# Five-inch FPV freestyle quadcopter

## Who it is for
- Pilots who fly acrobatics by video goggles and crash every week.
- They want a craft that is ready to fly and can be repaired at the field.

## Volume and cost
- 2,000 a year.
- Works cost aim: 280 dollars, without battery and action camera.

## Flight
- Six-cell pack, 22.2 V nominal, XT60 plug; 60 A lasting, 145 A for a few seconds.
- 16 N of thrust from each rotor at full throttle.
- Payload 0.39 kg: battery and action camera, strapped on by the pilot.
- Mass without payload: 365 g.
- Swept diagonal over the propellers: 400 mm at most, to fit the usual backpack.

## Crashes and repair
- An arm takes 150 N at its tip, up or down, without a lasting bend.
- A bent arm is changed at the field with hand tools, with no soldering and with the electronics left in place.

## Must fit
- Flight boards on the 30.5 mm square M3 pattern; the frame also takes the 20 mm pattern.
- Motors on four M3 screws on a 16 mm circle.
- Five-inch propellers with a 5 mm bore and an M5 nut.
- Camera 20 mm wide and 21 mm high, with an M2 thread in each side; tilt set by hand from level to 45 degrees up.
- Video unit 30 x 29 x 13 mm, M2 threads on a 20 mm square.

## Environment
- Outdoors, dust and grass, air from 0 to 40 C. Not for rain.

## The maker
- A maker of small electric motors, with its own machining, moulding and board assembly.
- It cannot cut or lay up fibre-reinforced sheet for frames.
- Its moulds fill no wall under 1 mm.

The designer's answer:

## What the craft has to carry

Four rotors at 16 N give 64 N. At the target mass the craft weighs 0.755 kg with its payload, so at full throttle the payload presses on the body with 64 x 0.39 / 0.755 = 33 N. Each arm carries 16 N at the motor in flight and 150 N at its tip in a crash. The crash sizes the arm's strength. Thrust sizes its stiffness, because a soft arm shakes the picture and upsets the gyro.

## Where the rotors stand

The propellers sweep 129.6 mm. I put the motors 112.5 mm from the centre, which gives a swept diagonal of 225 + 129.6 = 355 mm. More reach would still fit the 400 mm, but it adds arm mass and bending moment.

A square X is the obvious layout. At this reach it puts each motor 79.5 mm out both ways, and the blade tips then touch the posts at the tail. I turn the arms to 39.5 degrees from the cross axis, so the motors stand 174 mm apart across and 143 mm along. Front and rear tips pass 13.5 mm apart, and the tips clear the top plates by 5.5 mm in plan. With 100 mm of reach at this angle, front and rear discs would overlap.

## A frame that comes apart

A one-piece X plate is light and cheap, but one bent arm scraps it. A tub milled from solid is stiff, but it turns most of a block into chips. The cost aim and the repair rule both point to flat plates, loose arms and turned posts. Flat pieces need only a sheet, a small cutter and no press tool.

The arms lie between a nose plate below and a deck plate above. Each has one M3 screw into a press nut in the deck and one through an ear into a post. The four roots stand 0.3 mm apart around the centre, so a sideways blow is stopped by the neighbours. A slot open toward the root lets the arm slide out past the stack screw. Two root screws and four motor screws come out, and the stack screw at that corner is eased, because it pinches the arm too.

## Frame material and the mass it costs

Carbon laminate would be the usual answer, but this maker cannot work it. Glass-filled nylon, at about 8 GPa, would sag nine times as far as aluminium. I choose 7075-T6: arms 5 mm, plates 2 mm.

- Flight: 16 N x 68.5 mm on 34 mm3 is 32 MPa where the arm's flute begins. The motor rises about 0.4 mm.
- Crash: the section that yields first, 84 mm out, has 17.4 mm3. At 500 MPa yield and a 49 mm lever it bends at 177 N. In 6061, at 275 MPa, it would bend at 98 N, so the cheaper alloy loses.

Pockets in the undersides take weight out of the arms, nose plate, deck and hatch. Floors are 1 mm in the arms and 0.8 mm in the plates, with full-thickness lands under the screws. Inside corners have radii or reliefs that a small cutter can follow.

## Reaching the boards under a strapped battery

The battery lies on top. A single long top plate would take eight screws to lift, so I split it in three. The middle section is a hatch on two countersunk screws, held by bridges across the middle posts. If all 33 N sits at the middle of its 55 mm span, the stress is 454 N mm / 14.2 mm3 = 32 MPa.

## Motor, shaft and bearings

At 1750 rpm per volt the motor gives 5.5 mN m per ampere, so 36 A gives 0.2 N m. At 31,000 rpm that is 650 W at the shaft. Ideal power for 16 N through this disc is about 360 W, so the propeller needs an efficiency of 0.55. That speed uses 17.7 V and leaves 4.5 V for losses. Lasting torque is 0.12 N m at 22 A. A gearbox would add mass and wear; the propeller sits straight on an outrunner.

The stator is 22 mm across and 7 mm high: twenty stamped sheets of 0.35 mm. At 160,000 sheets a year a progressive die pays. Fourteen magnets sit in a mild steel ring with a 1.25 mm wall, pressed on an aluminium cap.

Two 4 x 9 x 4 mm bearings carry the shaft. Thrust pulls the lower bearing up against a shoulder in the base, so it does not rely on the press fit. One M2.5 screw, reached through a 7 mm hole in the arm, clamps both inner rings and a spacer; with it out, the bell lifts off. The base, cap and shaft are turned, and the shaft is hardened and ground.

## Propellers the mould can fill

Blades are polycarbonate, three to a hub, in two hands. Their core is 1.1 mm to suit the mould limit; only the trailing edge tapers, to 1 mm. An edge of 0.5 mm would drag less, but it is half of what the moulds fill; the thrust test must show what the added drag costs. Pitch is about 4.3 inches between 42 and 59 mm of radius. Toward the hub the blade thickens to nearly 3 mm and meets it in a 1 mm fillet. I estimate a pull of about 280 N per blade at 31,000 rpm. The first mouldings must show that the 1 mm edge fills, and must be spun to 37,200 rpm.

## Camera and soft parts

Two 2 mm side plates key into the nose plate and front top plate, 23 mm apart. Nylon spacers of 1.5 mm centre the 20 mm camera, and one M2 screw a side is both pivot and clamp. The camera's rear edge meets the nose plate at about 46 degrees up.

The nose bumper, tail guard and antenna holder are moulded in TPU, with draft. The bumper's lip behind each screw recess is 0.9 mm thick, which misses the mould's 1 mm, so its rear edge must move back 0.2 mm.

## Boards, leads and heat

The speed controller and flight controller stand on silicone dampers on four M3 screws. The stack ends 3 mm under the hatch. Motor leads run in braid on top of the arms and pass inside the stack screws to their pads. A 470 uF capacitor lies behind the boards, with the video unit behind it. The battery leads pass over that unit and are tied under the antenna holder, so a pull on the plug goes into the tail posts and not into the solder.

I estimate a loss of 19 W in the speed controller at 60 A. It has no heat sink and depends on the air of flight.

## Order of assembly

Arms are clamped first, then come the stack screws, posts, nose bumper and tail guard. Motors follow as finished units. The video unit and speed controller go in, and the leads are soldered from above before the flight controller covers them. Camera, antenna with its holder, and top plates follow. Propellers go on last.

## Check against the brief

- Mass 365 g: missed. I estimate about 415 g; the aluminium frame is the main cause. Will the buyer accept that, or pay for arms and plates bought in ready cut from carbon laminate, once their weight and strength are worked out?
- Thrust 16 N a rotor: to be tested. The motor's 0.2 N m is enough only if the propeller reaches an efficiency of 0.55; if it falls short, the blades or the winding must change. At the estimated mass, 64 N is about eight times the loaded weight.
- Payload 0.39 kg: met, 32 MPa in the hatch, and 57 MPa in a bridge if all 33 N sits over it, against 500 MPa at yield.
- Swept diagonal: met, 355 mm.
- 150 N at the arm's tip: the arm holds 177 N; the clamping plates are to be tested.
- Arm change: to be tested. Six screws come out and one stack screw is eased, with no soldering; its nut sits under the boards, and thread locker holds it to the screw, not to the deck. If it turns with the screw, a press nut in the deck must replace it.
- Board, motor, propeller, camera and video fits: met. M3 holes lie on 30.5 and 20 mm squares in the frame and on a 16 mm circle in the arms, and M2 holes on a 20 mm square under the video unit. The shaft is 5 mm with an M5 thread, and the camera with its spacers fills the 23 mm.
- Tilt: drawn from level to about 46 degrees, but 45 is not assured. There the camera clears the nose plate by 0.1 mm, and the play in the pivot holes is as much, so the pivot must sit higher.
- Supply: the plug is rated for 60 A; the board at 60 A and in 145 A bursts is to be tested, and the plug in the same bursts.
- Air from 0 to 40 C, dust and grass: to be tested. The windings stand open, and the craft must not run at full load standing still. The speed controller cuts back by its own temperature and by time at high current, so that neither board nor windings burn; that test sets both limits.
- Cost: not costed; it must be worked out against the 280 dollars before release. Flat plates, stamped sheets and moulded soft parts serve it.

Other weak spots: there is no fuse or switch, so pulling the plug is the only isolation. The frame conducts under its anodising, so a chafed lead can short to it. That can start a fire, so the battery leads need braided sleeve from board to plug, and the motor leads from the arms to their pads. This need is missed: the model below still lacks these sleeves, and cannot be released without them. The leads' way has to be worked out anew first. Beside the antenna's socket a battery lead has about 0.3 mm to spare, and a braid of 0.25 mm yarn is 0.5 mm thick where the yarns cross.

design.py (build123d, millimetres) builds the pieces and their assembly, and ends with product, the parts list, where each made piece names the folder of its shop programs. Its other words: bodies: what moves as one, the first standing still; joins: how the copies of a body hold; joints: a tree, each at 0 in the pose drawn; holds_by: the pair that keeps a setting, or hand, or load; cables: drawn only; order: each copy with the way it comes from, and how far; show: about six seconds of the product at work; in_place: wound, tied or threaded where it sits; carries: the load of its use; yearly: how many are made in a year; spec: the ratings, loads, sizes and flows of such a product; drives: what moves each axis; tools: tool points with their payload; balances: it walks, flies, swims or balances; tolerances: datums, sizes and fits that matter, by piece. Part 1 of 2:

FILE: design.py
"""Five-inch FPV freestyle quadcopter, six cells, digital video. The nose points to -y."""
import math

from build123d import *


# Frame levels
PLATE_T, ARM_T = 2, 5
Z_NOSE = 3  # it stands on the heads of the arm screws
Z_ARM = Z_NOSE + PLATE_T
Z_DECK = Z_ARM + ARM_T
Z_FLOOR = Z_DECK + PLATE_T
NOSE_POST = 33
Z_TOP = Z_ARM + NOSE_POST
Z_ROOF = Z_TOP + PLATE_T
TAIL_POST = Z_TOP - Z_FLOOR
MID_POST = TAIL_POST - PLATE_T
POST_D, POST_THREAD, POST_CHAMFER = 5, 9, 0.3
NOSE_POST_D, POST_LAND, POST_COVE = 6, 7, 3  # the nose standoffs are waisted between two lands
NOSE_AT, MID_AT, TAIL_AT = (13, -73.5), (14.5, 27.5), (12.5, 77.5)

# Holes
M3_CLEAR, M3_CORE, M2_CLEAR = 3.2, 2.5, 2.2
PRESS_NUT_HOLE, PRESS_NUT_D, PRESS_NUT_H, PRESS_NUT_SHANK = 4.2, 6.3, 1.5, 1.4  # self-clinching nut SP-M3-2
SINK_D = 6.2  # DIN 7991 M3 head
STACK_PITCH, SMALL_PITCH = 30.5, 20  # standard flight stack patterns

# Arms: outlines are corners (along, across, radius)
REACH, ARM_ANGLE = 112.5, 39.5
ARM_BOLT = 32
ROOT_GAP, ROOT_NOTCH = 0.15, 4.2
ARM_SIDE = [(38, 6, 3), (90, 4.7, 40), (106, 9.5, 12), (116, 11, 2), (121, 7.8, 6), (128, 5.6, 2)]
ARM_TIP = (133.5, 0, 1.5)
ARM_WINDOW = [(121.5, -4.3, 1.3), (129, 0, 1.3), (121.5, 4.3, 1.3)]
ARM_EAR = [(18, 31.5, 3), (10.5, 31.5, 3), (10.5, 23, 4)]  # in the frame's plan
MOTOR_PCD, MOTOR_RELIEF = 16, 7  # standard 16 x 16 motor pattern

# Plates: the half at +x, as corners (x, y, radius)
LOBE_END, LOBE_HALF, WAIST = 37, 6.2, 17
NOSE_EDGE = [(0, -73.2, 2), (13, -79, 2), (16.3, -76.3, 2), (16.3, -35, 5)]
NOSE_BACK = [(18, 31.5, 3), (10.5, 31.5, 3), (0, 21, 6)]
NOSE_WINDOW = [(0, -56, 2), (6, -50, 2), (6, -42, 2), (0, -36, 2)]
DECK_FRONT = [(0, -25, 6), (10.5, -31.5, 3), (18, -31.5, 3)]
DECK_EDGE = [(17, 33, 4), (17, 51, 2), (20, 54, 2), (20, 58, 2), (16, 62, 2)]
DECK_TAIL = [(16, 86.5, 2), (12.5, 86.5, 1.5), (8.5, 76.5, 3), (0, 72.5, 3)]
CENTRE_WINDOW, VIDEO_WINDOW = 11, 13
NOSE_EYE, DECK_EYE = (13.5, -41), (17, 56)  # spare holes for fittings
SEAM = [(0, 32.6, 4), (10.5, 26.3, 2), (12, 23.6, 2), (18.2, 23.6, 0.5)]
SEAM_GAP = 0.3
HATCH_EDGE = [(17.2, 12.5, 2), (18.2, 14.5, 2)]
FRONT_TOP_EDGE = [(18.2, 30, 2), (16.5, 33, 3), (16.5, 42.5, 2), (15.5, 44.5, 2), (15.5, 61, 2), (16.5, 63, 2),
                  (16.5, 77.2, 3.3), (10.2, 77.2, 2.8), (7.5, 69.3, 3), (0, 64.5, 2)]
REAR_TOP_EDGE = [(18.2, 30, 2), (16, 33, 3), (16, 39, 2), (14.8, 41, 2), (14.8, 63, 2), (16, 65, 2),
                 (16, 81.2, 3.3), (10, 81.2, 2.6), (6.3, 70.5, 3), (0, 66, 2)]
KITE = [(0, 22.6, 2), (-4, 19, 1.5), (-1.5, 9.5, 1.2), (1.5, 9.5, 1.2), (4, 19, 1.5)]
VENT_Y, VENT_L, VENT_W = 48.5, 21.5, 2.5
SIDE_VENT = [(4.3, 41, 0.9), (7, 43, 1.5), (7, 54, 1.5), (4.3, 56, 0.9)]
BRIDGE_W, BRIDGE_BOSS = 8, 10.5

# Pockets in the undersides, which keep the aluminium frame light and leave a land under every screw
ARM_FLOOR, PLATE_FLOOR, POCKET_CORNER = 1, 0.8, 1.3
ARM_FLUTE = [(42, 2, 1.9), (88, 3.3, 20), (102, 6.3, POCKET_CORNER), (103.5, 2.4, 3), (110, 2.4, 3), (110, 8.5, POCKET_CORNER),
             (115, 9.2, POCKET_CORNER), (115, 2.4, 3), (120, 2.4, POCKET_CORNER)]  # the half at +y
ROOT_POCKETS = [[(8, -4.9), (26, -4.6), (26, -1.6), (8, -1.6)], [(10, 5), (25, 5), (24, 10), (10, 7.7)]]
WAIST_POCKET = [(7.5, 2.5, 2), (15, 10, POCKET_CORNER)]
LOBE_POCKET = [(3, 8, 2), (14, 19, 3), (20, 19, 2), (22.5, 27, 2), (18.5, 29, POCKET_CORNER), (18, 24, 3)]
FORK_POCKET = [(7, 24, 2), (0, 17.5, 8)]
NOSE_POCKET = [(11, -24, 3), (9.5, -38, 10), (9.5, -74.5, 2), (0, -70.5, 4)]
TAIL_POCKET = [(7, 34, 2), (7, 46.5, 2.5), (13, 46.5, 2), (13, 60.5, 2), (7, 60.5, 2.5), (7, 66.5, 2.5),
               (12.5, 66.5, 2), (12.5, 73.5, 2), (8, 73.5, 2), (0, 70, 4)]
HATCH_POCKET = [(6.5, 21.5, 2), (14.5, 21.5, 2)]

# Camera bay
CHEEK_X = 12.5
TAB_L, TAB_PLAY, RELIEF_D = 4, 0.1, 1.6
CHEEK_PINCH = 0.05  # each shoulder stands past the standoffs' ends, so the top plate clamps the camera plates
TOP_TABS, FOOT_TABS = (-67.5, -38), (-67.5, -53)
CHEEK_FRONT, CHEEK_BACK, CHEEK_FOOT, CHEEK_TOP = -70.3, -33.5, Z_ARM - CHEEK_PINCH, Z_TOP + CHEEK_PINCH
CHEEK_REAR = [(-48, CHEEK_FOOT, 0), (-44, 18, 3), (-36, 19, 3), (CHEEK_BACK, 29, 4)]
CHEEK_SLOTS = [((-67.3, 24.2), (-62.5, 25), (-57.5, 22.5)), ((-67.3, 16.5), (-65, 15.9), (-62, 16.5))]
PIVOT_Y, PIVOT_Z, CAMERA_TILT = -65, 20.3, 25
CAMERA_W, CAMERA_H, CAMERA_FACE, CAMERA_BACK = 20, 21, 5, 14.5
CAMERA_TAPER, CASE_SCREW_AT = (7, 3.5), (7.4, 7.9)
LENS_D, LENS_L, LENS_BOSS, GLASS_D = 14.5, 10, 1.5, 6
CAMERA_SPACER = CHEEK_X - PLATE_T / 2 - CAMERA_W / 2
TILT_RANGE = (-70, 21)  # from the drawn tilt

SOFT_DRAFT = 1
BUMPER = [(0, -76.3, 2), (13.5, -82.4, 2), (19.2, -78.3, 2), (19, -69.5, 1.2)]
BUMPER_EDGE = 0.8
BUMPER_FLOOR, BUMPER_H, BUMPER_SEAT, HEAD_ROOM, LIMITER_D = 2, 5, 1, 6.2, 4.2
GUARD = [(17.8, 68.5, 2.5), (17.8, 88.3, 3), (11, 88.3, 2.5), (6.8, 78.3, 3), (0, 75, 3)]
GUARD_SKIN, GUARD_H, SOFT_PLAY, SOFT_EDGE = 2, 5, 0.1, 0.4
GUARD_BOSS_D, GUARD_BOSS_H, GUARD_DISH = 8.6, 1.5, 0.7
GUARD_POCKET = [(10.9, 82.8, 0.8), (16.4, 82.8, 0.8), (16.4, 86.9, 1.6), (12.4, 86.9, 1.2)]
HOLDER_TOP, HOLDER_T, HOLDER_INSET, COLLAR_D, COLLAR_H = 31.5, 2.5, 0.5, 7.6, 3.5
SOCKET_L, TONGUE_L = 10, 4  # the antenna's socket hangs under the holder
SOFT_GRIP = 0.2
GRIP_D = POST_D - SOFT_GRIP
ANTENNA_Y, ANTENNA_LEAN, STEM_BEND = 87, 20, 19
STEM_D, NECK_D, NECK_L, ANTENNA_D, ANTENNA_H = 3.6, 5, 4.5, 16.5, 12
ANTENNA_DOME, ANTENNA_SEAM = 1.2, 2.2
FERRULE_D, FERRULE_L = 4.6, 2  # it catches under the socket

# Motor 2207, heights from the top of the arm
FOOT_T, LUG_W, FOOT_CORNER = 3, 5.2, 2
SHOULDER_D, TUBE_D, TUBE_TOP, TUBE_BORE = 12.6, 11, 13.5, 7.6
BEARING_D, BEARING_BORE, BEARING_W, INNER_RING_D = 9, 4, 4, 5.6  # 684ZZ
BEARING_PRESS, LOWER_BEARING = 0.01, 2
BEARING_SEAT = BEARING_D - BEARING_PRESS
UPPER_BEARING = TUBE_TOP - BEARING_W
SEAT_FLOOR_BAND = 0.02  # each way, so that the shoulder between the outer rings matches the spacer between the inner rings
LEAD_IN = 0.3
STATOR_D, STATOR_Z, TEETH = 22, 5.5, 12
SHEET_T, SHEETS = 0.35, 20
STACK_H = SHEET_T * SHEETS
YOKE_R, SHOE_R, TOOTH_W, SLOT_MOUTH = 6.6, 10.1, 1.6, 1.4
GLUE_GAP, RING_PRESS = 0.04, 0.05
FLAT_R, COAT_T = 5.25, 0.2  # the flat that keys the stator on its tube, and the stator's insulation
COIL_BANDS, COIL_END = 4, 1.3
BELL_D, BELL_Z, BELL_TOP, BELL_CHAMFER = 27.8, 5, 15, 0.5
BELL_WALL = 1.25  # it carries half a pole's flux without saturating
BELL_BORE = BELL_D - 2 * BELL_WALL
LIP_D, LIP_Z, RING_EDGE = 24.7, 14.3, 0.2
MAGNETS, MAGNET_W, MAGNET_H, AIR_GAP = 14, 4.4, 7.5, 0.15
MAGNET_Z = STATOR_Z + (STACK_H - MAGNET_H) / 2
PUTTY_W, PUTTY_H, PUTTY_AT = 0.9, 2.4, ((2.5, 5.5), (8.5, 9.4))  # (magnet pitches, height) of each dab, which the balancer sets
NOTCH_W, NOTCH_TOP = MAGNET_W + 0.1, MAGNET_Z + MAGNET_H
CAP_Z, CAP_RIM_R, CAP_UNDER, SEAT_D, SEAT_Z = 12, 11.5, 14.6, 11, 18
SPOKES, SPOKE_W, WINDOW_R, WINDOW_CORNER = 6, 1.4, (5.8, 11.3), 1.1
SHAFT_D, SHAFT_TOP, SHAFT_THREAD, SHAFT_BORE, END_THREAD = 5, 32, 9, 2.05, 5  # M5 propeller shaft
JOURNAL_D, SHANK_D, PRESS_D = BEARING_BORE - 0.01, SHAFT_D - 0.02, SHAFT_D + 0.035  # slip fits in bearings and propeller, tight in the cap
SHAFT_STEP_D, SHAFT_STEP, SHAFT_COLLAR_D = 5.5, 0.3, 7  # the step bears on the inner ring only
END_RECESS = 0.5  # the end screw clamps both inner rings and their spacer against the step, so no force crosses the balls
SHAFT_END, SPACER_Z = LOWER_BEARING + END_RECESS, LOWER_BEARING + BEARING_W
END_WASHER_T = 0.5

# Propeller 5.1 x 4.3: rows are (radius, leading y, leading z, trailing y, trailing z, thickness)
HUB_D, HUB_H, HUB_BORE, HUB_DRAFT = 13.6, 7, SHAFT_D, 0.7
HUB_POCKETS, POCKET_R, POCKET_D, POCKET_DEPTH, POCKET_FILLET = 6, 4.65, 1.8, 5, 0.4
PROP_NUT_H = 6.8  # DIN 6926 M5
BLADES, CAMBER, ROOT_FILLET = 3, 0.04, 1
ROOT_SWELL, ROOT_RUN = 2, 15  # core and trailing edge thicken from this radius inward, so the blade meets the hub with a full section
BLADE_NOSE, BLADE_TAIL = 2, 1.5
BLADE_WALL, TRAILING_EDGE = 1.1, 1
BLADE = [(4, 4, 4.2, -4.2, 2.8, 3.2), (9, 4.8, 5.3, -5.4, 1.8, 2.5), (15, 5.6, 6.4, -7.4, 0.8, 1.8), (22, 6.1, 6.4, -6.5, 0.9, 1.6),
         (32, 5.7, 6.3, -5, 1.5, 1.5), (42, 4.7, 6, -4.7, 2.1, 1.3), (52, 2.6, 5.3, -5.1, 2.7, 1.2), (59, 0, 4.6, -5.6, 3, 1.1),
         (64.4, -4.4, 3.8, -7, 3.2, 1.1)]
# name, side in x, side in y, hand (1: anticlockwise from above), angle of the first blade
ROTORS = [("rear right", -1, 1, -1, 30), ("front right", -1, -1, 1, 85), ("rear left", 1, 1, 1, 36), ("front left", 1, -1, -1, 89)]
BELL_ANGLES = (30, 55, 40, 8)

# Board stack
BOARD_T, BOARD_HOLE = 1.6, 4
NUT_H, LOCK_NUT_H, STACK_SCREW_L = 2.4, 4, 32
DAMPER_D, DAMPER_LIP, SPACER_H = 6.4, 2.2, 4
DAMPER_H = BOARD_T + 2 * DAMPER_LIP
Z_ESC = Z_FLOOR + NUT_H + DAMPER_LIP
Z_SPACER = Z_ESC + BOARD_T + DAMPER_LIP
Z_FC = Z_ESC + DAMPER_H + SPACER_H
ESC_EDGE = [(19.3, -20.5, 3), (19.3, -14.8, 1), (22.5, -14.8, 1), (22.5, 14.8, 1), (19.3, 14.8, 1), (19.3, 20.5, 3)]
FC_SIZE, FC_CORNER = 38, 3
PHASE_X, PHASE_PITCH = 20.1, 4.8
BATTERY_PAD, CAN_PAD = (5.5, 17.6), (3.2, 19.1)
PHASE_HOLE, BATTERY_HOLE, CAN_HOLE = 1.7, 3, 0.8  # plated, for the ends of the leads
SOCKET_H, SOCKET_DEPTH, SOCKET_PITCH, PLUG_GRIP, PLUG_OUT = 2.9, 4.3, 1, 0.04, 2  # JST SH
ESC_SOCKET_Y, FC_SOCKET_Y = -19.7, FC_SIZE / 2 - 0.8
USB_W, USB_H, USB_DEPTH, USB_Y = 7.5, 2.6, 5.5, 5  # USB Micro-B

# Rear bay and leads
VIDEO_Y, VIDEO_W, VIDEO_L, VIDEO_H = 53.5, 30, 29, 13
CAN_D, CAN_L, CAN_PITCH, CAN_WIRE, VENT_ROOM = 10, 12.5, 5, 0.6, 3.5
CAN_Y, CAN_Z = VIDEO_Y - VIDEO_L / 2 - VENT_ROOM - CAN_L / 2, Z_FLOOR + CAN_D / 2
TIE_W, TIE_T, TIE_HEAD = 2.5, 1, (4, 3.5)
PLUG_AT, PLUG_LEAN, PLUG_ROLL = (11.5, 108, 49.5), 60, 3
PLUG_W, PLUG_T, PLUG_L, COVER_L, PIN_PITCH = 15.6, 8, 15.5, 9, 7.2  # XT60
COVER_SKIRT, SCALLOP_R, PLUG_RIM = 1.5, 4, 1.2
LEAD_D, LEAD_PITCH, BATTERY_LEAD_D = 1.7, 1.8, 4
# Where the battery leads are tied under the antenna holder's tongue
TIE_X, TIE_Y, TIE_Z = 4.7, TAIL_AT[1] - (COLLAR_D + TIE_W) / 2 + HOLDER_INSET, HOLDER_TOP - HOLDER_T - BATTERY_LEAD_D / 2
SLEEVE_FROM, SLEEVE_BEND, SLEEVE_CURVE = 102, 72, 34
SLEEVE_W, SLEEVE_H, SHRINK_T, SHRINK_L = 7.4, 3.6, 0.25, (20, 13)
SLEEVE_RISE = {-1: 14, 1: 24}  # degrees at the body: front, rear

ON_FLOOR = (Align.CENTER, Align.CENTER, Align.MIN)
UP = (0, 0, 1)
SIDES = (-1, 1)
QUARTERS = [(sx, sy) for _, sx, sy, _, _ in ROTORS]
PHASE_PADS = [(sx * PHASE_X, sy * (2.5 - k) * PHASE_PITCH) for sx, sy in QUARTERS for k in range(3)]


def turned(x, y, angle):
    c, s = math.cos(math.radians(angle)), math.sin(math.radians(angle))
    return x * c - y * s, x * s + y * c


def on_arm(along, across=0, sx=1, sy=1):
    """Plan position of a point of an arm; across counts toward the body's long axis."""
    x, y = turned(along, across, ARM_ANGLE)
    return sx * x, sy * y


def pair(at):
    return [(side * at[0], at[1]) for side in SIDES]


def four(at):
    return [(sx * at[0], sy * at[1]) for sx, sy in QUARTERS]


def square(pitch, y=0):
    return [(a, y + b) for a, b in four((pitch / 2, pitch / 2))]


def both_sides(half):
    return half + [(-x, y, r) for x, y, r in reversed(half) if x]


def forward(corners):
    return [(x, -y, r) for x, y, r in corners]


def rounded(corners):
    """Sketch of a polygon whose corners (x, y, radius) are filleted."""
    if sum(a[0] * b[1] - a[1] * b[0] for a, b in zip(corners, corners[1:] + corners[:1])) < 0:
        corners = corners[::-1]
    with BuildSketch() as sketch:
        Polygon(*[corner[:2] for corner in corners], align=None)
        for x, y, radius in corners:
            if radius:
                fillet(sketch.vertices().sort_by_distance((x, y, 0))[0], radius)
    return sketch.sketch


def half_section(points):
    """Sketch of (radius, height) points, to revolve about z."""
    with BuildSketch(Plane.XZ) as sketch:
        Polygon(*points, align=None)
    return sketch.sketch


def circles(places, d):
    with BuildSketch() as sketch:
        with Locations(*places):
            Circle(d / 2)
    return sketch.sketch


def tab_slots(rows):
    """Slots for the camera plates' tabs, with cutter reliefs at both ends."""
    width, length = PLATE_T + TAB_PLAY, TAB_L + TAB_PLAY
    with BuildSketch() as sketch:
        with Locations(*[at for y in rows for at in pair((CHEEK_X, y))]):
            Rectangle(width, length)
            with GridLocations(0, length - RELIEF_D, 1, 2):
                SlotCenterToCenter(width, RELIEF_D)
    return sketch.sketch


def vents(sy):
    with BuildSketch() as sketch:
        with Locations((0, sy * VENT_Y)):
            SlotOverall(VENT_L, VENT_W, rotation=90)
        for sx in SIDES:
            add(rounded([(sx * x, sy * y, r) for x, y, r in SIDE_VENT]))
    return sketch.sketch


def lobes():
    """The +x edge of the two plates that clamp the arms, from front to rear."""
    rear = [(WAIST, 6, 4), (*on_arm(LOBE_END - 3, -LOBE_HALF), 2), (*on_arm(LOBE_END, -LOBE_HALF + 3), 2), (*on_arm(LOBE_END, LOBE_HALF), 2)]
    return forward(rear[::-1]) + rear


def clamp_holes():
    return four(MID_AT) + square(STACK_PITCH) + square(SMALL_PITCH)


def arm_pockets():
    return [ARM_FLUTE + forward(ARM_FLUTE[::-1])] + [[(x, y, POCKET_CORNER) for x, y in corners] for corners in ROOT_POCKETS]


def side_pockets(half):
    """One on each side of the long axis, from the rear half of the one at +x."""
    return [[(side * x, y, r) for x, y, r in half + forward(half[::-1])] for side in SIDES]


def nose_pockets():
    return side_pockets(WAIST_POCKET) + [both_sides(LOBE_POCKET + FORK_POCKET), both_sides(forward(LOBE_POCKET) + NOSE_POCKET)]


def deck_pockets():
    return side_pockets(WAIST_POCKET) + [both_sides(half) for half in (forward(LOBE_POCKET + FORK_POCKET), LOBE_POCKET, TAIL_POCKET)]



def make_arm():
    """Rear left and front right."""
    in_arm = lambda corners: [(*turned(x, y, -ARM_ANGLE), r) for x, y, r in corners]
    butt = [(ROOT_GAP, 11, 1), (ROOT_GAP, 7, 1), (6, ROOT_GAP, 1), (10, ROOT_GAP, 1)]
    bolts = [(ARM_BOLT, 0), turned(*MID_AT, -ARM_ANGLE)]
    outer, inner = (turned(pitch / 2, pitch / 2, -ARM_ANGLE) for pitch in (STACK_PITCH, SMALL_PITCH))
    notch = (outer[1] + inner[1]) / 2
    with BuildPart() as arm:
        extrude(rounded(forward(ARM_SIDE[1:]) + [ARM_TIP] + ARM_SIDE[::-1] + in_arm(ARM_EAR + butt)), ARM_T, UP)
        extrude(rounded(ARM_WINDOW), ARM_T, UP, mode=Mode.SUBTRACT)
        with BuildSketch():  # the screws of both stack patterns pass this notch, so an arm pulls out with the stack left in place
            SlotCenterPoint((0, notch), (outer[0], notch), ROOT_NOTCH)
        extrude(amount=ARM_T, mode=Mode.SUBTRACT)
        with Locations(*bolts):
            Hole(M3_CLEAR / 2)
        with Locations((REACH, 0)):
            Hole(MOTOR_RELIEF / 2)
            with PolarLocations(MOTOR_PCD / 2, 4, 45):
                Hole(M3_CLEAR / 2)
        for pocket in arm_pockets():
            extrude(rounded(pocket), ARM_T - ARM_FLOOR, UP, mode=Mode.SUBTRACT)
    return arm.part


def make_mirrored_arm():
    """Rear right and front left."""
    other_hand = make_arm()
    with BuildPart() as arm:
        mirror(other_hand, about=Plane.XZ)
    return arm.part


def make_nose_plate():
    with BuildPart() as plate:
        extrude(rounded(both_sides(NOSE_EDGE + lobes() + NOSE_BACK)), PLATE_T, UP)
        for opening in (rounded(both_sides(NOSE_WINDOW)), tab_slots(FOOT_TABS)):
            extrude(opening, PLATE_T, UP, mode=Mode.SUBTRACT)
        with Locations(*clamp_holes(), *four(on_arm(ARM_BOLT)), *pair(NOSE_AT)):
            Hole(M3_CLEAR / 2)
        with Locations(*pair(NOSE_EYE)):
            Hole(M2_CLEAR / 2)
        Hole(CENTRE_WINDOW / 2)
        for pocket in nose_pockets():
            extrude(rounded(pocket), PLATE_T - PLATE_FLOOR, UP, mode=Mode.SUBTRACT)
    return plate.part


def make_deck_plate():
    with BuildPart() as plate:
        extrude(rounded(both_sides(DECK_FRONT + lobes() + DECK_EDGE + DECK_TAIL)), PLATE_T, UP)
        with BuildSketch():
            Circle(CENTRE_WINDOW / 2)
            with Locations((0, VIDEO_Y)):
                RectangleRounded(VIDEO_WINDOW, VIDEO_WINDOW, 3)
            with Locations(*pair(((CAN_D + TIE_T) / 2, CAN_Y))):  # slots for the capacitor's tie
                SlotCenterToCenter(TIE_W, 2, rotation=90)
        extrude(amount=PLATE_T, mode=Mode.SUBTRACT)
        with Locations(*clamp_holes(), *pair(TAIL_AT)):
            Hole(M3_CLEAR / 2)
        with Locations(*four(on_arm(ARM_BOLT))):
            Hole(PRESS_NUT_HOLE / 2)
        with Locations(*square(SMALL_PITCH, VIDEO_Y), *pair(DECK_EYE)):
            Hole(M2_CLEAR / 2)
        for pocket in deck_pockets():
            extrude(rounded(pocket), PLATE_T - PLATE_FLOOR, UP, mode=Mode.SUBTRACT)
    return plate.part


def make_front_top_plate():
    with BuildPart() as plate:
        extrude(rounded(both_sides(forward(SEAM + FRONT_TOP_EDGE))), PLATE_T, UP)
        for opening in (vents(-1), tab_slots(TOP_TABS)):
            extrude(opening, PLATE_T, UP, mode=Mode.SUBTRACT)
        with Locations(*pair(NOSE_AT), *pair((MID_AT[0], -MID_AT[1]))):
            Hole(M3_CLEAR / 2)
    return plate.part


def make_rear_top_plate():
    with BuildPart() as plate:
        extrude(rounded(both_sides(SEAM + REAR_TOP_EDGE)), PLATE_T, UP)
        extrude(vents(1), PLATE_T, UP, mode=Mode.SUBTRACT)
        with Locations(*pair(TAIL_AT), *pair(MID_AT)):
            Hole(M3_CLEAR / 2)
    return plate.part


def make_hatch_plate():
    rear = HATCH_EDGE + [(x, y - SEAM_GAP, r) for x, y, r in reversed(SEAM)]
    with BuildPart() as plate:
        extrude(rounded(both_sides(forward(rear[::-1]) + rear)), PLATE_T, UP)
        for kite in (KITE, forward(KITE)):
            extrude(rounded(kite), PLATE_T, UP, mode=Mode.SUBTRACT)
        with Locations(*[(0, sy * MID_AT[1], PLATE_T) for sy in SIDES]):
            CounterSinkHole(M3_CLEAR / 2, SINK_D / 2, counter_sink_angle=90)
        for pocket in side_pockets(HATCH_POCKET):
            extrude(rounded(pocket), PLATE_T - PLATE_FLOOR, UP, mode=Mode.SUBTRACT)
    return plate.part


def make_bridge():
    """Lies across two middle standoffs and carries the hatch's nut."""
    with BuildPart() as bridge:
        with BuildSketch() as outline:
            SlotCenterToCenter(2 * MID_AT[0], BRIDGE_W)
            Circle(BRIDGE_BOSS / 2)
            fillet(outline.vertices().filter_by_position(Axis.X, -BRIDGE_BOSS / 2, BRIDGE_BOSS / 2).filter_by(lambda v: abs(v.Y) > 1), 3)
        extrude(amount=PLATE_T)
        Hole(PRESS_NUT_HOLE / 2)
        with Locations(*pair((MID_AT[0], 0))):
            Hole(M3_CLEAR / 2)
    return bridge.part


def make_camera_plate():
    """Drawn flat: its x is the craft's y, its y the craft's z."""
    tabs = [(y, CHEEK_TOP, 1) for y in TOP_TABS] + [(y, CHEEK_FOOT, -1) for y in FOOT_TABS]
    tab_h = PLATE_T - CHEEK_PINCH
    with BuildPart() as plate:
        with BuildSketch():
            add(rounded([(CHEEK_FRONT, CHEEK_FOOT, 0)] + CHEEK_REAR + [(CHEEK_BACK, CHEEK_TOP, 0), (CHEEK_FRONT, CHEEK_TOP, 0)]))
            for y, z, way in tabs:
                with Locations((y, z + way * tab_h / 2)):
                    Rectangle(TAB_L, tab_h)
                with Locations(*[(y + side * (TAB_L + RELIEF_D) / 2, z) for side in SIDES]):
                    Circle(RELIEF_D / 2, mode=Mode.SUBTRACT)
            for points in CHEEK_SLOTS:
                SlotArc(Edge.make_three_point_arc(*points), M2_CLEAR, mode=Mode.SUBTRACT)
        extrude(amount=PLATE_T)
        with Locations((PIVOT_Y, PIVOT_Z)):
            Hole(M2_CLEAR / 2)
    return plate.part


def standoff(length, d=POST_D):
    with BuildPart() as post:
        Cylinder(d / 2, length, align=ON_FLOOR)
        chamfer(post.edges().filter_by(GeomType.CIRCLE), POST_CHAMFER)
        Hole(M3_CORE / 2)
        with Locations((0, 0, 0), (0, 0, length - POST_THREAD)):
            Cylinder(1.5, POST_THREAD, align=ON_FLOOR, mode=Mode.SUBTRACT)  # M3
    return post.part


def cove_run():
    """Length of the cove from a nose standoff's land down to its waist."""
    return math.sqrt(POST_COVE ** 2 - (POST_COVE - (NOSE_POST_D - POST_D) / 2) ** 2)


def make_nose_standoff():
    plain = standoff(NOSE_POST, NOSE_POST_D)
    with BuildPart() as post:
        add(plain)
        with BuildSketch(Plane.XZ):
            with Locations((POST_D / 2 + POST_COVE, NOSE_POST / 2)):
                SlotCenterToCenter(NOSE_POST - 2 * (POST_LAND + cove_run()), 2 * POST_COVE, rotation=90)
        revolve(axis=Axis.Z, mode=Mode.SUBTRACT)
    return post.part


def make_middle_standoff():
    return standoff(MID_POST)


def make_tail_standoff():
    return standoff(TAIL_POST)


def seat_for(corners):
    """A plate's outline with the play that a soft part slips over."""
    with BuildSketch() as sketch:
        add(rounded(both_sides(corners)))
        offset(amount=SOFT_PLAY)
    return sketch.sketch


def make_nose_bumper():
    with BuildPart() as bumper:
        extrude(rounded(both_sides(BUMPER)), BUMPER_H, UP, taper=SOFT_DRAFT)
        chamfer(bumper.edges().group_by(Axis.Z)[-1], BUMPER_EDGE)
        extrude(Pos(Z=BUMPER_FLOOR) * seat_for(NOSE_EDGE), BUMPER_H, UP, mode=Mode.SUBTRACT)
        extrude(circles(pair(NOSE_AT), HEAD_ROOM), BUMPER_FLOOR - BUMPER_SEAT, UP, mode=Mode.SUBTRACT)
        with Locations(*pair(NOSE_AT)):
            Hole(LIMITER_D / 2 + SOFT_PLAY / 2)
    return bumper.part


def make_bumper_sleeve():
    """The nose screws clamp through it, and their heads overlap the soft floor round it."""
    return ring(LIMITER_D, M3_CLEAR, BUMPER_SEAT)


def guard_seat():
    return seat_for([DECK_EDGE[-1]] + DECK_TAIL)


def make_tail_guard():
    with BuildPart() as guard:
        extrude(rounded(both_sides(GUARD)), GUARD_H, UP, taper=SOFT_DRAFT)
        chamfer(guard.edges().group_by(Axis.Z)[-1], SOFT_EDGE)
        with Locations(*[(x, y, GUARD_H) for x, y in pair(TAIL_AT)]):
            Cone(GUARD_BOSS_D / 2, GUARD_BOSS_D / 2 - SOFT_EDGE, GUARD_BOSS_H, align=ON_FLOOR)
        for side in SIDES:
            extrude(Pos(Z=GUARD_H - GUARD_DISH) * rounded([(side * x, y, r) for x, y, r in GUARD_POCKET]), GUARD_DISH, UP, mode=Mode.SUBTRACT)
        extrude(guard_seat(), GUARD_H - GUARD_SKIN, UP, mode=Mode.SUBTRACT)
        with Locations(*pair(TAIL_AT)):
            Hole(GRIP_D / 2)
    return guard.part


def make_antenna_holder():
    """Drawn upside down, on its flat top. The tongue takes the tie of the battery leads."""
    x, y = TAIL_AT
    front = y - COLLAR_D / 2 + HOLDER_INSET
    with BuildPart() as holder:
        with BuildSketch():
            add(rounded(both_sides([(x, front, 0), (x, y + COLLAR_D / 2 - HOLDER_INSET, 0), (0, ANTENNA_Y + COLLAR_D / 2 - HOLDER_INSET, 0)])))
            with Locations((-TIE_X, front)):
                RectangleRounded(2 * BATTERY_LEAD_D, 2 * TONGUE_L, 1)
        extrude(amount=HOLDER_T)
        extrude(circles(pair(TAIL_AT), COLLAR_D), COLLAR_H, taper=SOFT_DRAFT)
        extrude(circles([(0, ANTENNA_Y)], COLLAR_D), SOCKET_L, taper=SOFT_DRAFT)
        with Locations(*pair(TAIL_AT)):
            Hole(GRIP_D / 2)
        with Locations((0, ANTENNA_Y)):
            Hole((STEM_D - SOFT_GRIP) / 2)
    return holder.part


# ---- Motor

def make_motor_base():
    bore, neck = BEARING_SEAT / 2, TUBE_BORE / 2
    with BuildPart() as base:
        with BuildSketch() as foot:
            for angle in (45, -45):
                SlotCenterToCenter(MOTOR_PCD, LUG_W, rotation=angle)
            Circle(SHOULDER_D / 2 + 0.5)
            fillet(foot.vertices().filter_by(lambda v: math.hypot(v.X, v.Y) < MOTOR_PCD / 2 and abs(v.Y) > 0.1), FOOT_CORNER)
        extrude(amount=FOOT_T)
        revolve(half_section([(0, FOOT_T), (SHOULDER_D / 2, FOOT_T), (SHOULDER_D / 2, STATOR_Z), (TUBE_D / 2, STATOR_Z),
                              (TUBE_D / 2, TUBE_TOP - LEAD_IN), (TUBE_D / 2 - LEAD_IN, TUBE_TOP), (0, TUBE_TOP)]), Axis.Z)
        revolve(half_section([(0, 0), (bore + LEAD_IN, 0), (bore, LEAD_IN), (bore, SPACER_Z), (neck, SPACER_Z), (neck, UPPER_BEARING),
                              (bore, UPPER_BEARING), (bore, TUBE_TOP - LEAD_IN), (bore + LEAD_IN, TUBE_TOP), (0, TUBE_TOP)]), Axis.Z, mode=Mode.SUBTRACT)
        with PolarLocations(MOTOR_PCD / 2, 4, 45):
            Cylinder(1.5, FOOT_T, align=ON_FLOOR, mode=Mode.SUBTRACT)  # M3
        with Locations((FLAT_R, 0, STATOR_Z)):
            Box(TUBE_D, TUBE_D, TUBE_TOP, align=(Align.MIN, Align.CENTER, Align.MIN), mode=Mode.SUBTRACT)
    return base.part


def stator_slot(coat=0):
    """Corners of the winding slot that lies along +x, between two teeth."""
    half, flank, lip = 180 / TEETH, TOOTH_W / 2 + coat, SLOT_MOUTH / 2 - coat
    root, shoe = turned(YOKE_R + coat, -flank, half), turned(SHOE_R - coat, -flank, half)
    mouth = (shoe[0] + (shoe[1] - lip) * math.tan(math.radians(half)), lip)
    side = [(*root, 0.2), (*shoe, 0.2), (*mouth, 0.2), (STATOR_D / 2 + 0.4, lip, 0.2)]
    return forward(side) + side[::-1]


def stator_bore():
    """Round, with the flat that lines the sheets up on the stacking arbor and the stator on its base."""
    with BuildSketch() as bore:
        Circle((TUBE_D + GLUE_GAP) / 2)
        with Locations((FLAT_R + GLUE_GAP / 2, 0)):
            Rectangle(TUBE_D, TUBE_D, align=(Align.MIN, Align.CENTER), mode=Mode.SUBTRACT)
    return bore.sketch


def make_lamination():
    with BuildPart() as sheet:
        with BuildSketch():
            Circle(STATOR_D / 2)
            add(stator_bore(), mode=Mode.SUBTRACT)
            slot = rounded(stator_slot())
            with PolarLocations(0, TEETH):
                add(slot, mode=Mode.SUBTRACT)
        extrude(amount=SHEET_T)
    return sheet.part


def make_stator_coat():
    """Epoxy, fused on the bonded stack's slots and end faces; bore, seat and pole faces are masked."""
    bare, coated = rounded(stator_slot()), rounded([(x, y, 0) for x, y, _ in stator_slot(COAT_T)])
    with BuildSketch() as skin:
        Circle(STATOR_D / 2)
        Circle(YOKE_R - COAT_T, mode=Mode.SUBTRACT)
        with PolarLocations(0, TEETH):
            add(coated, mode=Mode.SUBTRACT)
    with BuildSketch() as iron:
        Circle(STATOR_D / 2)
        with PolarLocations(0, TEETH):
            add(bare, mode=Mode.SUBTRACT)
    with BuildPart() as coat:
        extrude(Pos(Z=-COAT_T) * skin.sketch, STACK_H + 2 * COAT_T, UP)
        extrude(iron.sketch, STACK_H, UP, mode=Mode.SUBTRACT)
    return coat.part


def make_winding():
    """Twelve coils, their jumpers under the stack, and three lead-outs toward -x; the turns are drawn as four bands"""
    first, wire = YOKE_R + COAT_T, (SHOE_R - YOKE_R - 2 * COAT_T) / COIL_BANDS
    middle = STATOR_Z + STACK_H / 2
    with BuildPart() as coil:
        for turn in range(COIL_BANDS):
            r = first + turn * wire
            width = 2 * r * math.tan(math.pi / TEETH) - 0.3
            with BuildSketch(Plane.YZ.offset(r)):
                with Locations((0, middle)):
                    RectangleRounded(width, STACK_H + 2 * COIL_END - 0.3 * (turn % 2), 1.4)
                    Rectangle(TOOTH_W + 2 * COAT_T, STACK_H + 2 * COAT_T, mode=Mode.SUBTRACT)
            extrude(amount=wire)
    with BuildPart() as winding:
        with PolarLocations(0, TEETH, 180 / TEETH):
            add(coil.part)
        with BuildSketch(Plane.XY.offset(FOOT_T + 0.6)):
            Circle(first + 1.7)
            Circle(first + 0.2, mode=Mode.SUBTRACT)
        extrude(amount=1)
        with Locations(*[(-first - 0.8, k * LEAD_PITCH, 1) for k in (-1, 0, 1)]):
            Cylinder(0.6, FOOT_T, align=ON_FLOOR)
    return winding.part


def ring(outside, inside, height):
    with BuildPart() as part:
        Cylinder(outside / 2, height, align=ON_FLOOR)
        Hole(inside / 2)
    return part.part


def make_bearing_outer():
    return ring(BEARING_D, INNER_RING_D + 0.2, BEARING_W)


def make_bearing_inner():
    return ring(INNER_RING_D, BEARING_BORE, BEARING_W)


def make_bearing_spacer():
    """As long as the shoulder between the outer rings."""
    return ring(SHAFT_STEP_D, BEARING_BORE + 0.1, UPPER_BEARING - SPACER_Z)


def cap_outside():
    """The bell cap's upper profile, from the propeller seat out to the rim."""
    rim, rebate = (BELL_BORE + RING_PRESS) / 2, LIP_D / 2 - 0.05
    return [(SEAT_D / 2, SEAT_Z), (SEAT_D / 2, SEAT_Z - 0.4), (rebate - 0.3, BELL_TOP), (rebate, BELL_TOP), (rebate, LIP_Z), (rim, LIP_Z), (rim, CAP_Z)]


def cap_inside():
    return [(CAP_RIM_R, CAP_Z), (CAP_RIM_R, CAP_UNDER - 1), (CAP_RIM_R - 1.5, CAP_UNDER), (SHAFT_D / 2, CAP_UNDER)]


def cap_window():
    """The window between two spokes that lies along +x."""
    with BuildSketch() as window:
        Circle(WINDOW_R[1])
        Circle(WINDOW_R[0], mode=Mode.SUBTRACT)
        apex = SPOKE_W / 2 / math.sin(math.pi / SPOKES)
        spread = BELL_D * math.tan(math.pi / SPOKES)
        Polygon((apex, 0), (apex + BELL_D, -spread), (apex + BELL_D, spread), align=None, mode=Mode.INTERSECT)
        fillet(window.vertices().filter_by(lambda v: abs(v.Y) > 0.1), WINDOW_CORNER)
    return window.sketch


def make_bell_cap():
    with BuildPart() as cap:
        revolve(half_section([(SHAFT_D / 2, SEAT_Z)] + cap_outside() + cap_inside()), Axis.Z)
        for spoke in range(SPOKES):
            extrude(Rot(Z=spoke * 360 / SPOKES) * cap_window(), SEAT_Z, UP, mode=Mode.SUBTRACT)
        with BuildSketch():  # notches leave a lip between each two magnets
            with PolarLocations(CAP_RIM_R + 0.5, MAGNETS):
                Rectangle(3, NOTCH_W)
        extrude(amount=NOTCH_TOP, mode=Mode.SUBTRACT)
    return cap.part


def make_flux_ring():
    out, bore = BELL_D / 2, BELL_BORE / 2
    with BuildPart() as flux_ring:
        revolve(half_section([(bore + RING_EDGE, BELL_Z), (out - RING_EDGE, BELL_Z), (out, BELL_Z + RING_EDGE), (out, BELL_TOP - BELL_CHAMFER),
                              (out - BELL_CHAMFER, BELL_TOP), (LIP_D / 2, BELL_TOP), (LIP_D / 2, LIP_Z), (bore, LIP_Z), (bore, BELL_Z + RING_EDGE)]), Axis.Z)
    return flux_ring.part


def make_magnet():
    with BuildPart() as magnet:
        with BuildSketch():
            Circle((BELL_BORE - GLUE_GAP) / 2)
            Circle(STATOR_D / 2 + AIR_GAP, mode=Mode.SUBTRACT)
            Rectangle(BELL_D, MAGNET_W, align=(Align.MIN, Align.CENTER), mode=Mode.INTERSECT)
        extrude(amount=MAGNET_H)
    return magnet.part


def make_balance_putty():
    """A dab on the flux ring's bore, between two magnets."""
    with BuildPart() as dab:
        with BuildSketch():
            with Locations((BELL_BORE / 2, 0)):
                SlotOverall(2 * PUTTY_W, PUTTY_W)
            Circle(BELL_BORE / 2, mode=Mode.INTERSECT)
        extrude(amount=PUTTY_H)
    return dab.part


def make_motor_shaft():
    journal, step, collar, seat, shank, stud = JOURNAL_D / 2, SHAFT_STEP_D / 2, SHAFT_COLLAR_D / 2, PRESS_D / 2, SHANK_D / 2, SHAFT_D / 2
    run_out = SHAFT_TOP - SHAFT_THREAD
    with BuildPart() as shaft:
        revolve(half_section([(0, SHAFT_END), (journal - LEAD_IN, SHAFT_END), (journal, SHAFT_END + LEAD_IN), (journal, TUBE_TOP),
                              (step, TUBE_TOP), (step, TUBE_TOP + SHAFT_STEP), (collar, TUBE_TOP + SHAFT_STEP),
                              (collar, CAP_UNDER), (seat, CAP_UNDER), (seat, SEAT_Z - LEAD_IN), (shank, SEAT_Z),
                              (shank, run_out), (stud, run_out), (stud, SHAFT_TOP - 0.5), (stud - 0.5, SHAFT_TOP), (0, SHAFT_TOP)]), Axis.Z)
        Hole(SHAFT_BORE / 2, SHAFT_TOP)
        Cylinder(1.25, SHAFT_END + END_THREAD, align=ON_FLOOR, mode=Mode.SUBTRACT)  # M2.5
    return shaft.part


def make_end_washer():
    return ring(5.5, 2.7, END_WASHER_T)


# ---- Propeller

def camber_point(row, u, rise=0):
    """Point of a blade section at the share u of its chord from the nose, so far above the camber line."""
    x, lead_y, lead_z, trail_y, trail_z, _ = row
    arch = 4 * u * (1 - u) * CAMBER * (lead_y - trail_y)
    return Vector(x, lead_y + u * (trail_y - lead_y), lead_z + u * (trail_z - lead_z) + arch + rise)


def blade_section(row):
    """Aerofoil, thickest at a third of its chord, on a core of the least wall with a round nose and a tapered tail.
    s runs from the trailing edge along the face, round the nose and back over the top."""
    width = row[1] - row[3]
    chord = math.hypot(width, row[2] - row[4])
    root = ROOT_SWELL * max(1 - row[0] / ROOT_RUN, 0)
    steep = (row[2] - row[4]) / width + 4 * CAMBER  # slope at the trailing edge, whose thickness counts square to the blade
    core, edge = BLADE_WALL * chord / width + root, max(TRAILING_EDGE * math.hypot(1, steep), TRAILING_EDGE / 2 + root)

    def thickness(s):
        nose = max(1 - s ** 2 * chord / min(BLADE_NOSE, 0.4 * chord), 0)
        tail = max(1 - (1 - s ** 2) * chord / min(BLADE_TAIL, 0.4 * chord), 0)
        swell = max(row[-1] - core, 0) * 2.6 * (s - s ** 3)
        return math.sqrt(1 - nose ** 2) * (core - (core - edge) * tail ** 2) + swell

    back = [0.18, 0.35, 0.5, 0.65, 0.8, 0.9, 0.96, 1]
    stations = [-s for s in back[::-1]] + [0] + back
    points = [camber_point(row, s ** 2, math.copysign(thickness(abs(s)) / 2, s)) for s in stations]
    return Face(Wire([Edge.make_spline(points, parameters=stations), Edge.make_line(points[-1], points[0])]))


def make_propeller_ccw():
    with BuildPart() as blade:
        loft([blade_section(row) for row in BLADE])
    with BuildPart() as propeller:
        extrude(circles([(0, 0)], HUB_D), HUB_H, taper=HUB_DRAFT)
        with PolarLocations(0, BLADES):
            add(blade.part)
        on_hub = lambda edge: all(math.hypot((edge @ t).X, (edge @ t).Y) < HUB_D / 2 for t in (0, 0.5, 1))
        fillet(propeller.edges().filter_by(GeomType.BSPLINE).filter_by(on_hub), ROOT_FILLET)
        Hole(HUB_BORE / 2)  # reamed
        with PolarLocations(POCKET_R, HUB_POCKETS, 180 / HUB_POCKETS):
            Cone(POCKET_D / 2, POCKET_D / 2 - 0.1, POCKET_DEPTH, align=ON_FLOOR, mode=Mode.SUBTRACT)
        fillet(propeller.edges().filter_by(GeomType.CIRCLE).filter_by_position(Axis.Z, POCKET_DEPTH - 0.1, POCKET_DEPTH + 0.1), POCKET_FILLET)
    return propeller.part


def make_propeller_cw():
    other_hand = make_propeller_ccw()
    with BuildPart() as propeller:
        mirror(other_hand, about=Plane.XZ)
    return propeller.part

# ---- Boards and what stands on them

def make_speed_controller():
    with BuildPart() as board:
        extrude(rounded(both_sides(ESC_EDGE)), BOARD_T, UP)
        with Locations(*square(STACK_PITCH)):
            Hole(BOARD_HOLE / 2)
        for pads, d in ((PHASE_PADS, PHASE_HOLE), (pair(BATTERY_PAD), BATTERY_HOLE), (pair(CAN_PAD), CAN_HOLE)):
            with Locations(*pads):
                Hole(d / 2)
    return board.part


def make_flight_controller():
    with BuildPart() as board:
        with BuildSketch():
            RectangleRounded(FC_SIZE, FC_SIZE, FC_CORNER)
        extrude(amount=BOARD_T)
        with Locations(*square(STACK_PITCH)):
            Hole(BOARD_HOLE / 2)
    return board.part


def make_damper():
    with BuildPart() as damper:
        Cylinder(DAMPER_D / 2, DAMPER_H, align=ON_FLOOR)
        fillet(damper.edges().filter_by(GeomType.CIRCLE), 0.7)
        with BuildSketch(Plane.XY.offset(DAMPER_LIP)):
            Circle(DAMPER_D)
            Circle(BOARD_HOLE / 2, mode=Mode.SUBTRACT)
        extrude(amount=BOARD_T, mode=Mode.SUBTRACT)
        Hole(1.55)
    return damper.part


def make_stack_spacer():
    return ring(6, M3_CLEAR, SPACER_H)


def solder_joint(length, width, height, hole):
    with BuildPart() as joint:
        with BuildSketch():
            SlotOverall(length, width)
        extrude(amount=height)
        fillet(joint.edges().group_by(Axis.Z)[-1], width / 2 - 0.2)
        extrude(circles([(0, 0)], hole - 0.05), -BOARD_T)
    return joint.part


def make_motor_joint():
    return solder_joint(3.8, 3.2, 2.2, PHASE_HOLE)


def make_battery_joint():
    return solder_joint(5.5, 4.4, 4, BATTERY_HOLE)


def harness_socket(ways):
    """JST SH side-entry header; its mouth lies at y = 0 and faces -y."""
    with BuildPart() as socket:
        Box(ways * SOCKET_PITCH + 2, SOCKET_DEPTH, SOCKET_H, align=(Align.CENTER, Align.MIN, Align.MIN))
        with Locations((0, 0, SOCKET_H / 2)):
            Box(ways * SOCKET_PITCH + 0.6, 6, 1.9, mode=Mode.SUBTRACT)
    return socket.part


def harness_plug(ways):
    with BuildPart() as plug:
        with Locations((0, 0, SOCKET_H / 2)):
            Box(ways * SOCKET_PITCH + 0.6 + PLUG_GRIP, 3, 1.9, align=(Align.CENTER, Align.MIN, Align.CENTER))
            Box(ways * SOCKET_PITCH + 2, PLUG_OUT, 2.8, align=(Align.CENTER, Align.MAX, Align.CENTER))
    return plug.part


def make_stack_socket():
    return harness_socket(8)


def make_stack_plug():
    return harness_plug(8)


def make_video_socket():
    return harness_socket(6)


def make_video_plug():
    return harness_plug(6)


def make_usb_socket():
    """Its mouth lies at y = 0 and faces -y."""
    shell = lambda less: [(x, z, 0.3) for x, z in ((USB_W / 2 - 1 - less, less), (USB_W / 2 - less, 1.2), (USB_W / 2 - less, USB_H - less))]
    with BuildPart() as socket:
        extrude(Plane.XZ * rounded(both_sides(shell(0))), USB_DEPTH, (0, 1, 0))
        extrude(Plane.XZ * rounded(both_sides(shell(0.3))), 3.5, (0, 1, 0), mode=Mode.SUBTRACT)
        with Locations((0, 2.3, USB_H - 0.9)):
            Box(5, 3, 0.6)
    return socket.part


def make_capacitor():
    """It lies along y, vent to the rear. Its leads are formed to pass under the speed controller's edge and up into their holes."""
    bung, low, top = -CAN_L / 2, Z_ESC - 1 - CAN_Z, Z_ESC + BOARD_T - CAN_Z
    x, y = CAN_PAD[0], CAN_PAD[1] - CAN_Y
    with BuildPart() as can:
        Cylinder(CAN_D / 2, CAN_L, rotation=(90, 0, 0))
        fillet(can.edges().filter_by(GeomType.CIRCLE), 0.6)
        with Locations((0, bung + 2.5, 0)):
            Torus(CAN_D / 2 + 0.3, 0.7, rotation=(90, 0, 0), mode=Mode.SUBTRACT)
        with Locations((0, CAN_L / 2, 0)):
            for angle in (45, -45):
                Box(CAN_D - 3, 0.4, 0.4, rotation=(0, angle, 0), mode=Mode.SUBTRACT)  # the scored vent
        for side in SIDES:
            start = side * CAN_PITCH / 2
            with BuildLine(mode=Mode.PRIVATE) as wire:
                FilletPolyline((start, bung, 0), (start, bung - 0.8, 0), (side * x, bung - 2, low), (side * x, y, low), (side * x, y, top), radius=CAN_WIRE)
            with BuildSketch(Plane.XZ.offset(-bung)):
                with Locations((start, 0)):
                    Circle(CAN_WIRE / 2)
            sweep(path=wire.line)
    return can.part


def make_cable_tie():
    """Drawn flat about the capacitor's axis; it runs under the deck."""
    drop = CAN_D / 2 + PLATE_T
    with BuildPart() as tie:
        with BuildSketch():
            for grow, mode in ((TIE_T, Mode.ADD), (0, Mode.SUBTRACT)):
                Circle(CAN_D / 2 + grow, mode=mode)
                Rectangle(CAN_D + 2 * grow, drop + grow, align=(Align.CENTER, Align.MAX), mode=mode)
            with Locations((0, -drop)):
                Rectangle(*TIE_HEAD, align=(Align.CENTER, Align.MAX))
        extrude(amount=TIE_W / 2, both=True)
    return tie.part


def make_lead_tie():
    """Binds both battery leads under the holder's tongue, so that a pull on the plug goes into the tail standoffs and not into the pads."""
    r = BATTERY_LEAD_D / 2
    with BuildPart() as tie:
        with BuildSketch():
            for grow, mode in ((TIE_T, Mode.ADD), (0, Mode.SUBTRACT)):
                add(rounded(both_sides([(2 * r + grow, -r - grow, r + grow), (2 * r + grow, r + HOLDER_T + grow, grow)])), mode=mode)
            with Locations((0, -r)):
                Rectangle(*TIE_HEAD, align=(Align.CENTER, Align.MAX))
        extrude(amount=TIE_W / 2, both=True)
    return tie.part


# ---- Video

def make_camera_body():
    """About its pivot, looking along -y."""
    front = Plane.XZ.offset(CAMERA_FACE)
    with BuildPart() as camera:
        with BuildSketch(front):
            RectangleRounded(CAMERA_W, CAMERA_H, 2.2)
        extrude(amount=CAMERA_TAPER[0] - CAMERA_FACE - CAMERA_BACK)
        with BuildSketch(Plane.XZ.offset(CAMERA_TAPER[0] - CAMERA_BACK)):
            RectangleRounded(CAMERA_W, CAMERA_H, 2.2)
        with BuildSketch(Plane.XZ.offset(-CAMERA_BACK)):
            RectangleRounded(CAMERA_W - 2 * CAMERA_TAPER[1], CAMERA_H - 2 * CAMERA_TAPER[1], 1.5)
        loft()
        chamfer(camera.edges().group_by(Axis.Y)[0], 0.4)
        with Locations(*[(0, y, side * CAMERA_H / 2) for y in (-3, -1, 1, 3, 5) for side in SIDES]):
            Box(CAMERA_W - 6, 0.8, 0.8, mode=Mode.SUBTRACT)  # cooling grooves
        with Locations(front):
            Cone(LENS_D / 2 + 1.2, LENS_D / 2, LENS_BOSS, align=ON_FLOOR)
            with Locations(*[(side * CASE_SCREW_AT[0], side * CASE_SCREW_AT[1]) for side in SIDES]):
                Hole(1.6, 1)  # case screws
        with Locations(Plane.YZ.offset(CAMERA_W / 2), Plane.ZY.offset(CAMERA_W / 2)):
            Hole(1, 3.5)  # M2
    return camera.part


def make_camera_case_screw():
    with BuildPart() as screw:
        Cylinder(1.4, 0.8, align=ON_FLOOR)
        with BuildSketch(Plane.XY.offset(0.3)):
            RegularPolygon(0.7, 6)
        extrude(amount=0.5, mode=Mode.SUBTRACT)
    return screw.part


def make_camera_lens():
    r, glass = LENS_D / 2, GLASS_D / 2
    with BuildPart() as lens:
        revolve(half_section([(0, LENS_BOSS), (r - 1, LENS_BOSS), (r - 1, 3), (r, 3), (r, 5), (r - 0.4, 5), (r - 0.4, 5.6), (r, 5.6), (r, LENS_L - 0.8),
                              (r - 0.8, LENS_L), (glass + 1, LENS_L), (glass, LENS_L - 1), (0, LENS_L - 1)]), Axis.Z)
    return lens.part


def make_camera_glass():
    with BuildPart() as glass:
        with BuildSketch(Plane.XZ):
            with BuildLine():
                RadiusArc((0, 1.2), (GLASS_D / 2 - 0.2, 0), 5.2)
                Polyline((GLASS_D / 2 - 0.2, 0), (0, 0), (0, 1.2))
            make_face()
        revolve(axis=Axis.Z)
    return glass.part


def make_camera_spacer():
    return ring(5, M2_CLEAR, CAMERA_SPACER)


def make_video_unit():
    """Two boards between three heat spreaders, with corner posts and a USB-C port."""
    corners = four((VIDEO_W / 2 - 2, VIDEO_L / 2 - 2))
    with BuildPart() as unit:
        for z, height, inset in ((0, 2.5, 0), (2.5, 1.5, 1), (4, 1, 0), (5, 0.6, 1), (5.6, 1.8, 0), (7.4, 0.6, 1), (8, 1, 0), (9, 1.5, 1), (10.5, 2.5, 0)):
            with BuildSketch(Plane.XY.offset(z)):
                RectangleRounded(VIDEO_W - 2 * inset, VIDEO_L - 2 * inset, 2)
            extrude(amount=height)
        extrude(circles(corners, 3.6), VIDEO_H)
        with Locations(*[(x, y, VIDEO_H) for x, y in corners]):
            CounterBoreHole(0.7, 1.4, 0.5, 1.5)
        with Locations(*[(x, 0, VIDEO_H) for x in (-6, -3, 0, 3, 6)]):
            Box(1, VIDEO_L - 5, 1.2, mode=Mode.SUBTRACT)
        with BuildSketch(Plane.ZY.offset(VIDEO_W / 2)):
            with Locations((VIDEO_H - 2.2, 0)):
                SlotOverall(8.4, 2.6, rotation=90)
        extrude(amount=-6, mode=Mode.SUBTRACT)
        extrude(circles(square(SMALL_PITCH), 2), 5, mode=Mode.SUBTRACT)  # M2
    return unit.part


def make_antenna():
    """A capped element on a stem of stiff coax: straight through the holder's socket, with a ferrule under it, and bent back above."""
    r, ferrule = ANTENNA_D / 2, FERRULE_D / 2
    with BuildPart() as antenna:
        with BuildLine(Plane.YZ) as stem:
            Line((0, 0), (0, SOCKET_L))
            CenterArc((STEM_BEND, SOCKET_L), STEM_BEND, 180, -ANTENNA_LEAN)
        sweep(circles([(0, 0)], STEM_D), stem.line)
        neck = Plane(antenna.faces().sort_by(Axis.Z)[-1])
        revolve(half_section([(0, 0), (ferrule, 0), (ferrule, -0.5), (STEM_D / 2 - LEAD_IN, -FERRULE_L), (0, -FERRULE_L)]), Axis.Z)
        with Locations(neck):
            Cylinder(NECK_D / 2, NECK_L, align=ON_FLOOR)
        with BuildSketch(Plane.XZ, mode=Mode.PRIVATE) as cap:
            with BuildLine():
                Polyline((0, ANTENNA_H), (0, 0), (r, 0), (r, ANTENNA_H - ANTENNA_DOME))
                TangentArc((0, ANTENNA_H), (r, ANTENNA_H - ANTENNA_DOME), tangent=(1, 0))
            make_face()
            fillet(cap.vertices().group_by(Axis.X)[-1], 1.2)
            with Locations((r, ANTENNA_SEAM)):
                Rectangle(0.5, 0.3, mode=Mode.SUBTRACT)
        revolve(neck.offset(NECK_L).location * cap.sketch, Axis(neck.origin, neck.z_dir))
    return antenna.part


# ---- Leads

def plug_outline(grow):
    """XT60 section: one end is bevelled, which keys it."""
    w, t = PLUG_W / 2 + grow, PLUG_T / 2 + grow
    return rounded([(-w, -t, 0.6), (w - 2.6, -t, 0.6), (w, -t + 2.6, 0.6), (w, t - 2.6, 0.6), (w - 2.6, t, 0.6), (-w, t, 0.6)])


def scallops(z):
    """The two lobes by which the plug's rim dips into the cover's skirt."""
    with BuildPart() as lobe:
        with Locations(*[(x, 0, z + SCALLOP_R + 0.3) for x, _ in pair((PIN_PITCH / 2, 0))]):
            Cylinder(SCALLOP_R, 2 * PLUG_T, rotation=(90, 0, 0))
    return lobe.part


def make_battery_plug():
    with BuildPart() as plug:
        extrude(plug_outline(0.3), COVER_SKIRT, UP)
        add(scallops(0), mode=Mode.INTERSECT)
        extrude(Pos(Z=COVER_SKIRT) * plug_outline(0.3), PLUG_RIM, UP)
        extrude(plug_outline(0), PLUG_L, UP)
        extrude(Pos(Z=PLUG_L - 8) * plug_outline(-0.9), 8, UP, mode=Mode.SUBTRACT)
        extrude(circles(pair((PIN_PITCH / 2, 0)), 3.5), PLUG_L - 1)
    return plug.part


def make_plug_cover():
    with BuildPart() as cover:
        extrude(plug_outline(0.3), COVER_L + COVER_SKIRT, UP)
        chamfer(cover.edges().group_by(Axis.Z)[0], 0.4)
        extrude(Pos(Z=COVER_L) * plug_outline(0), COVER_SKIRT, UP, mode=Mode.SUBTRACT)
        add(scallops(COVER_L), mode=Mode.SUBTRACT)
        with Locations(*[(-0.8, side * (PLUG_T / 2 + 0.3), z) for side in SIDES for z in (2.5, 5, 7.5)]):
            Box(10, 0.8, 0.9, mode=Mode.SUBTRACT)  # finger grooves
        with Locations(*pair((PIN_PITCH / 2, 0))):
            Hole(BATTERY_LEAD_D / 2 + 0.15)
    return cover.part


def sleeve_line(rise):
    """Middle of the motor leads in an arm's coordinates, from the motor toward the body."""
    radius = SLEEVE_CURVE / math.radians(rise)
    with BuildLine(Plane.XZ) as line:
        run = Line((SLEEVE_FROM, SLEEVE_H / 2), (SLEEVE_BEND, SLEEVE_H / 2))
        CenterArc((SLEEVE_BEND, SLEEVE_H / 2 + radius), radius, -90, -rise)
    return Wire(line.edges())


def sleeve(rise):
    """Braid with a length of shrink tube over each end."""
    line = sleeve_line(rise)
    ends = (SHRINK_L[0] / line.length, 1 - SHRINK_L[1] / line.length)
    with BuildPart() as braid:
        for start, end, less in ((0, ends[0], 0), (*ends, SHRINK_T), (ends[1], 1, 0)):
            with BuildSketch(Plane(line @ start, x_dir=(0, 1, 0), z_dir=line % start)):
                SlotOverall(SLEEVE_W - 2 * less, SLEEVE_H - 2 * less)
                SlotOverall(SLEEVE_W - 1.2, SLEEVE_H - 1.2, mode=Mode.SUBTRACT)
            sweep(path=line.trim(start, end))
    return braid.part


def make_front_sleeve():
    return sleeve(SLEEVE_RISE[-1])


def make_rear_sleeve():
    return sleeve(SLEEVE_RISE[1])


# ---- Fasteners

def hexagon(across_flats, z=0):
    with BuildSketch(Plane.XY.offset(z)) as sketch:
        RegularPolygon(across_flats / 2, 6, major_radius=False)
    return sketch.sketch


def cap_screw(d, length):
    head, key = {2: (3.8, 1.5), 3: (5.5, 2.5)}[d]
    with BuildPart() as screw:
        Cylinder(head / 2, d, align=ON_FLOOR)
        chamfer(screw.edges().sort_by(Axis.Z)[-1], d / 12)
        extrude(circles([(0, 0)], d), -length)
        extrude(hexagon(key, d), -d / 2, mode=Mode.SUBTRACT)
    return screw.part


def button_screw(d, length):
    head, height, key = {2.5: (4.7, 1.4, 1.5), 3: (5.7, 1.65, 2)}[d]
    with BuildPart() as screw:
        with BuildSketch(Plane.XZ):
            with BuildLine():
                Polyline((0.6 * key, height), (0, height), (0, -length), (d / 2, -length), (d / 2, 0), (head / 2, 0), (head / 2, 0.25))
                RadiusArc((head / 2, 0.25), (0.6 * key, height), -d)
            make_face()
        revolve(axis=Axis.Z)
        extrude(hexagon(key, height), -1, mode=Mode.SUBTRACT)
    return screw.part


def make_hatch_screw():
    with BuildPart() as screw:
        revolve(half_section([(0, 0), (3, 0), (3, -0.1), (1.5, -1.6), (1.5, -6), (0, -6)]), Axis.Z)
        extrude(hexagon(2), -1.2, mode=Mode.SUBTRACT)
    return screw.part


def make_nut():
    with BuildPart() as nut:
        extrude(hexagon(5.5), NUT_H)
        Hole(1.5)
    return nut.part


def make_lock_nut():
    with BuildPart() as nut:
        extrude(hexagon(5.5), NUT_H)
        revolve(half_section([(0, NUT_H), (2.6, NUT_H), (2.6, LOCK_NUT_H - 0.4), (2.2, LOCK_NUT_H), (0, LOCK_NUT_H)]), Axis.Z)
        Hole(1.5)
    return nut.part
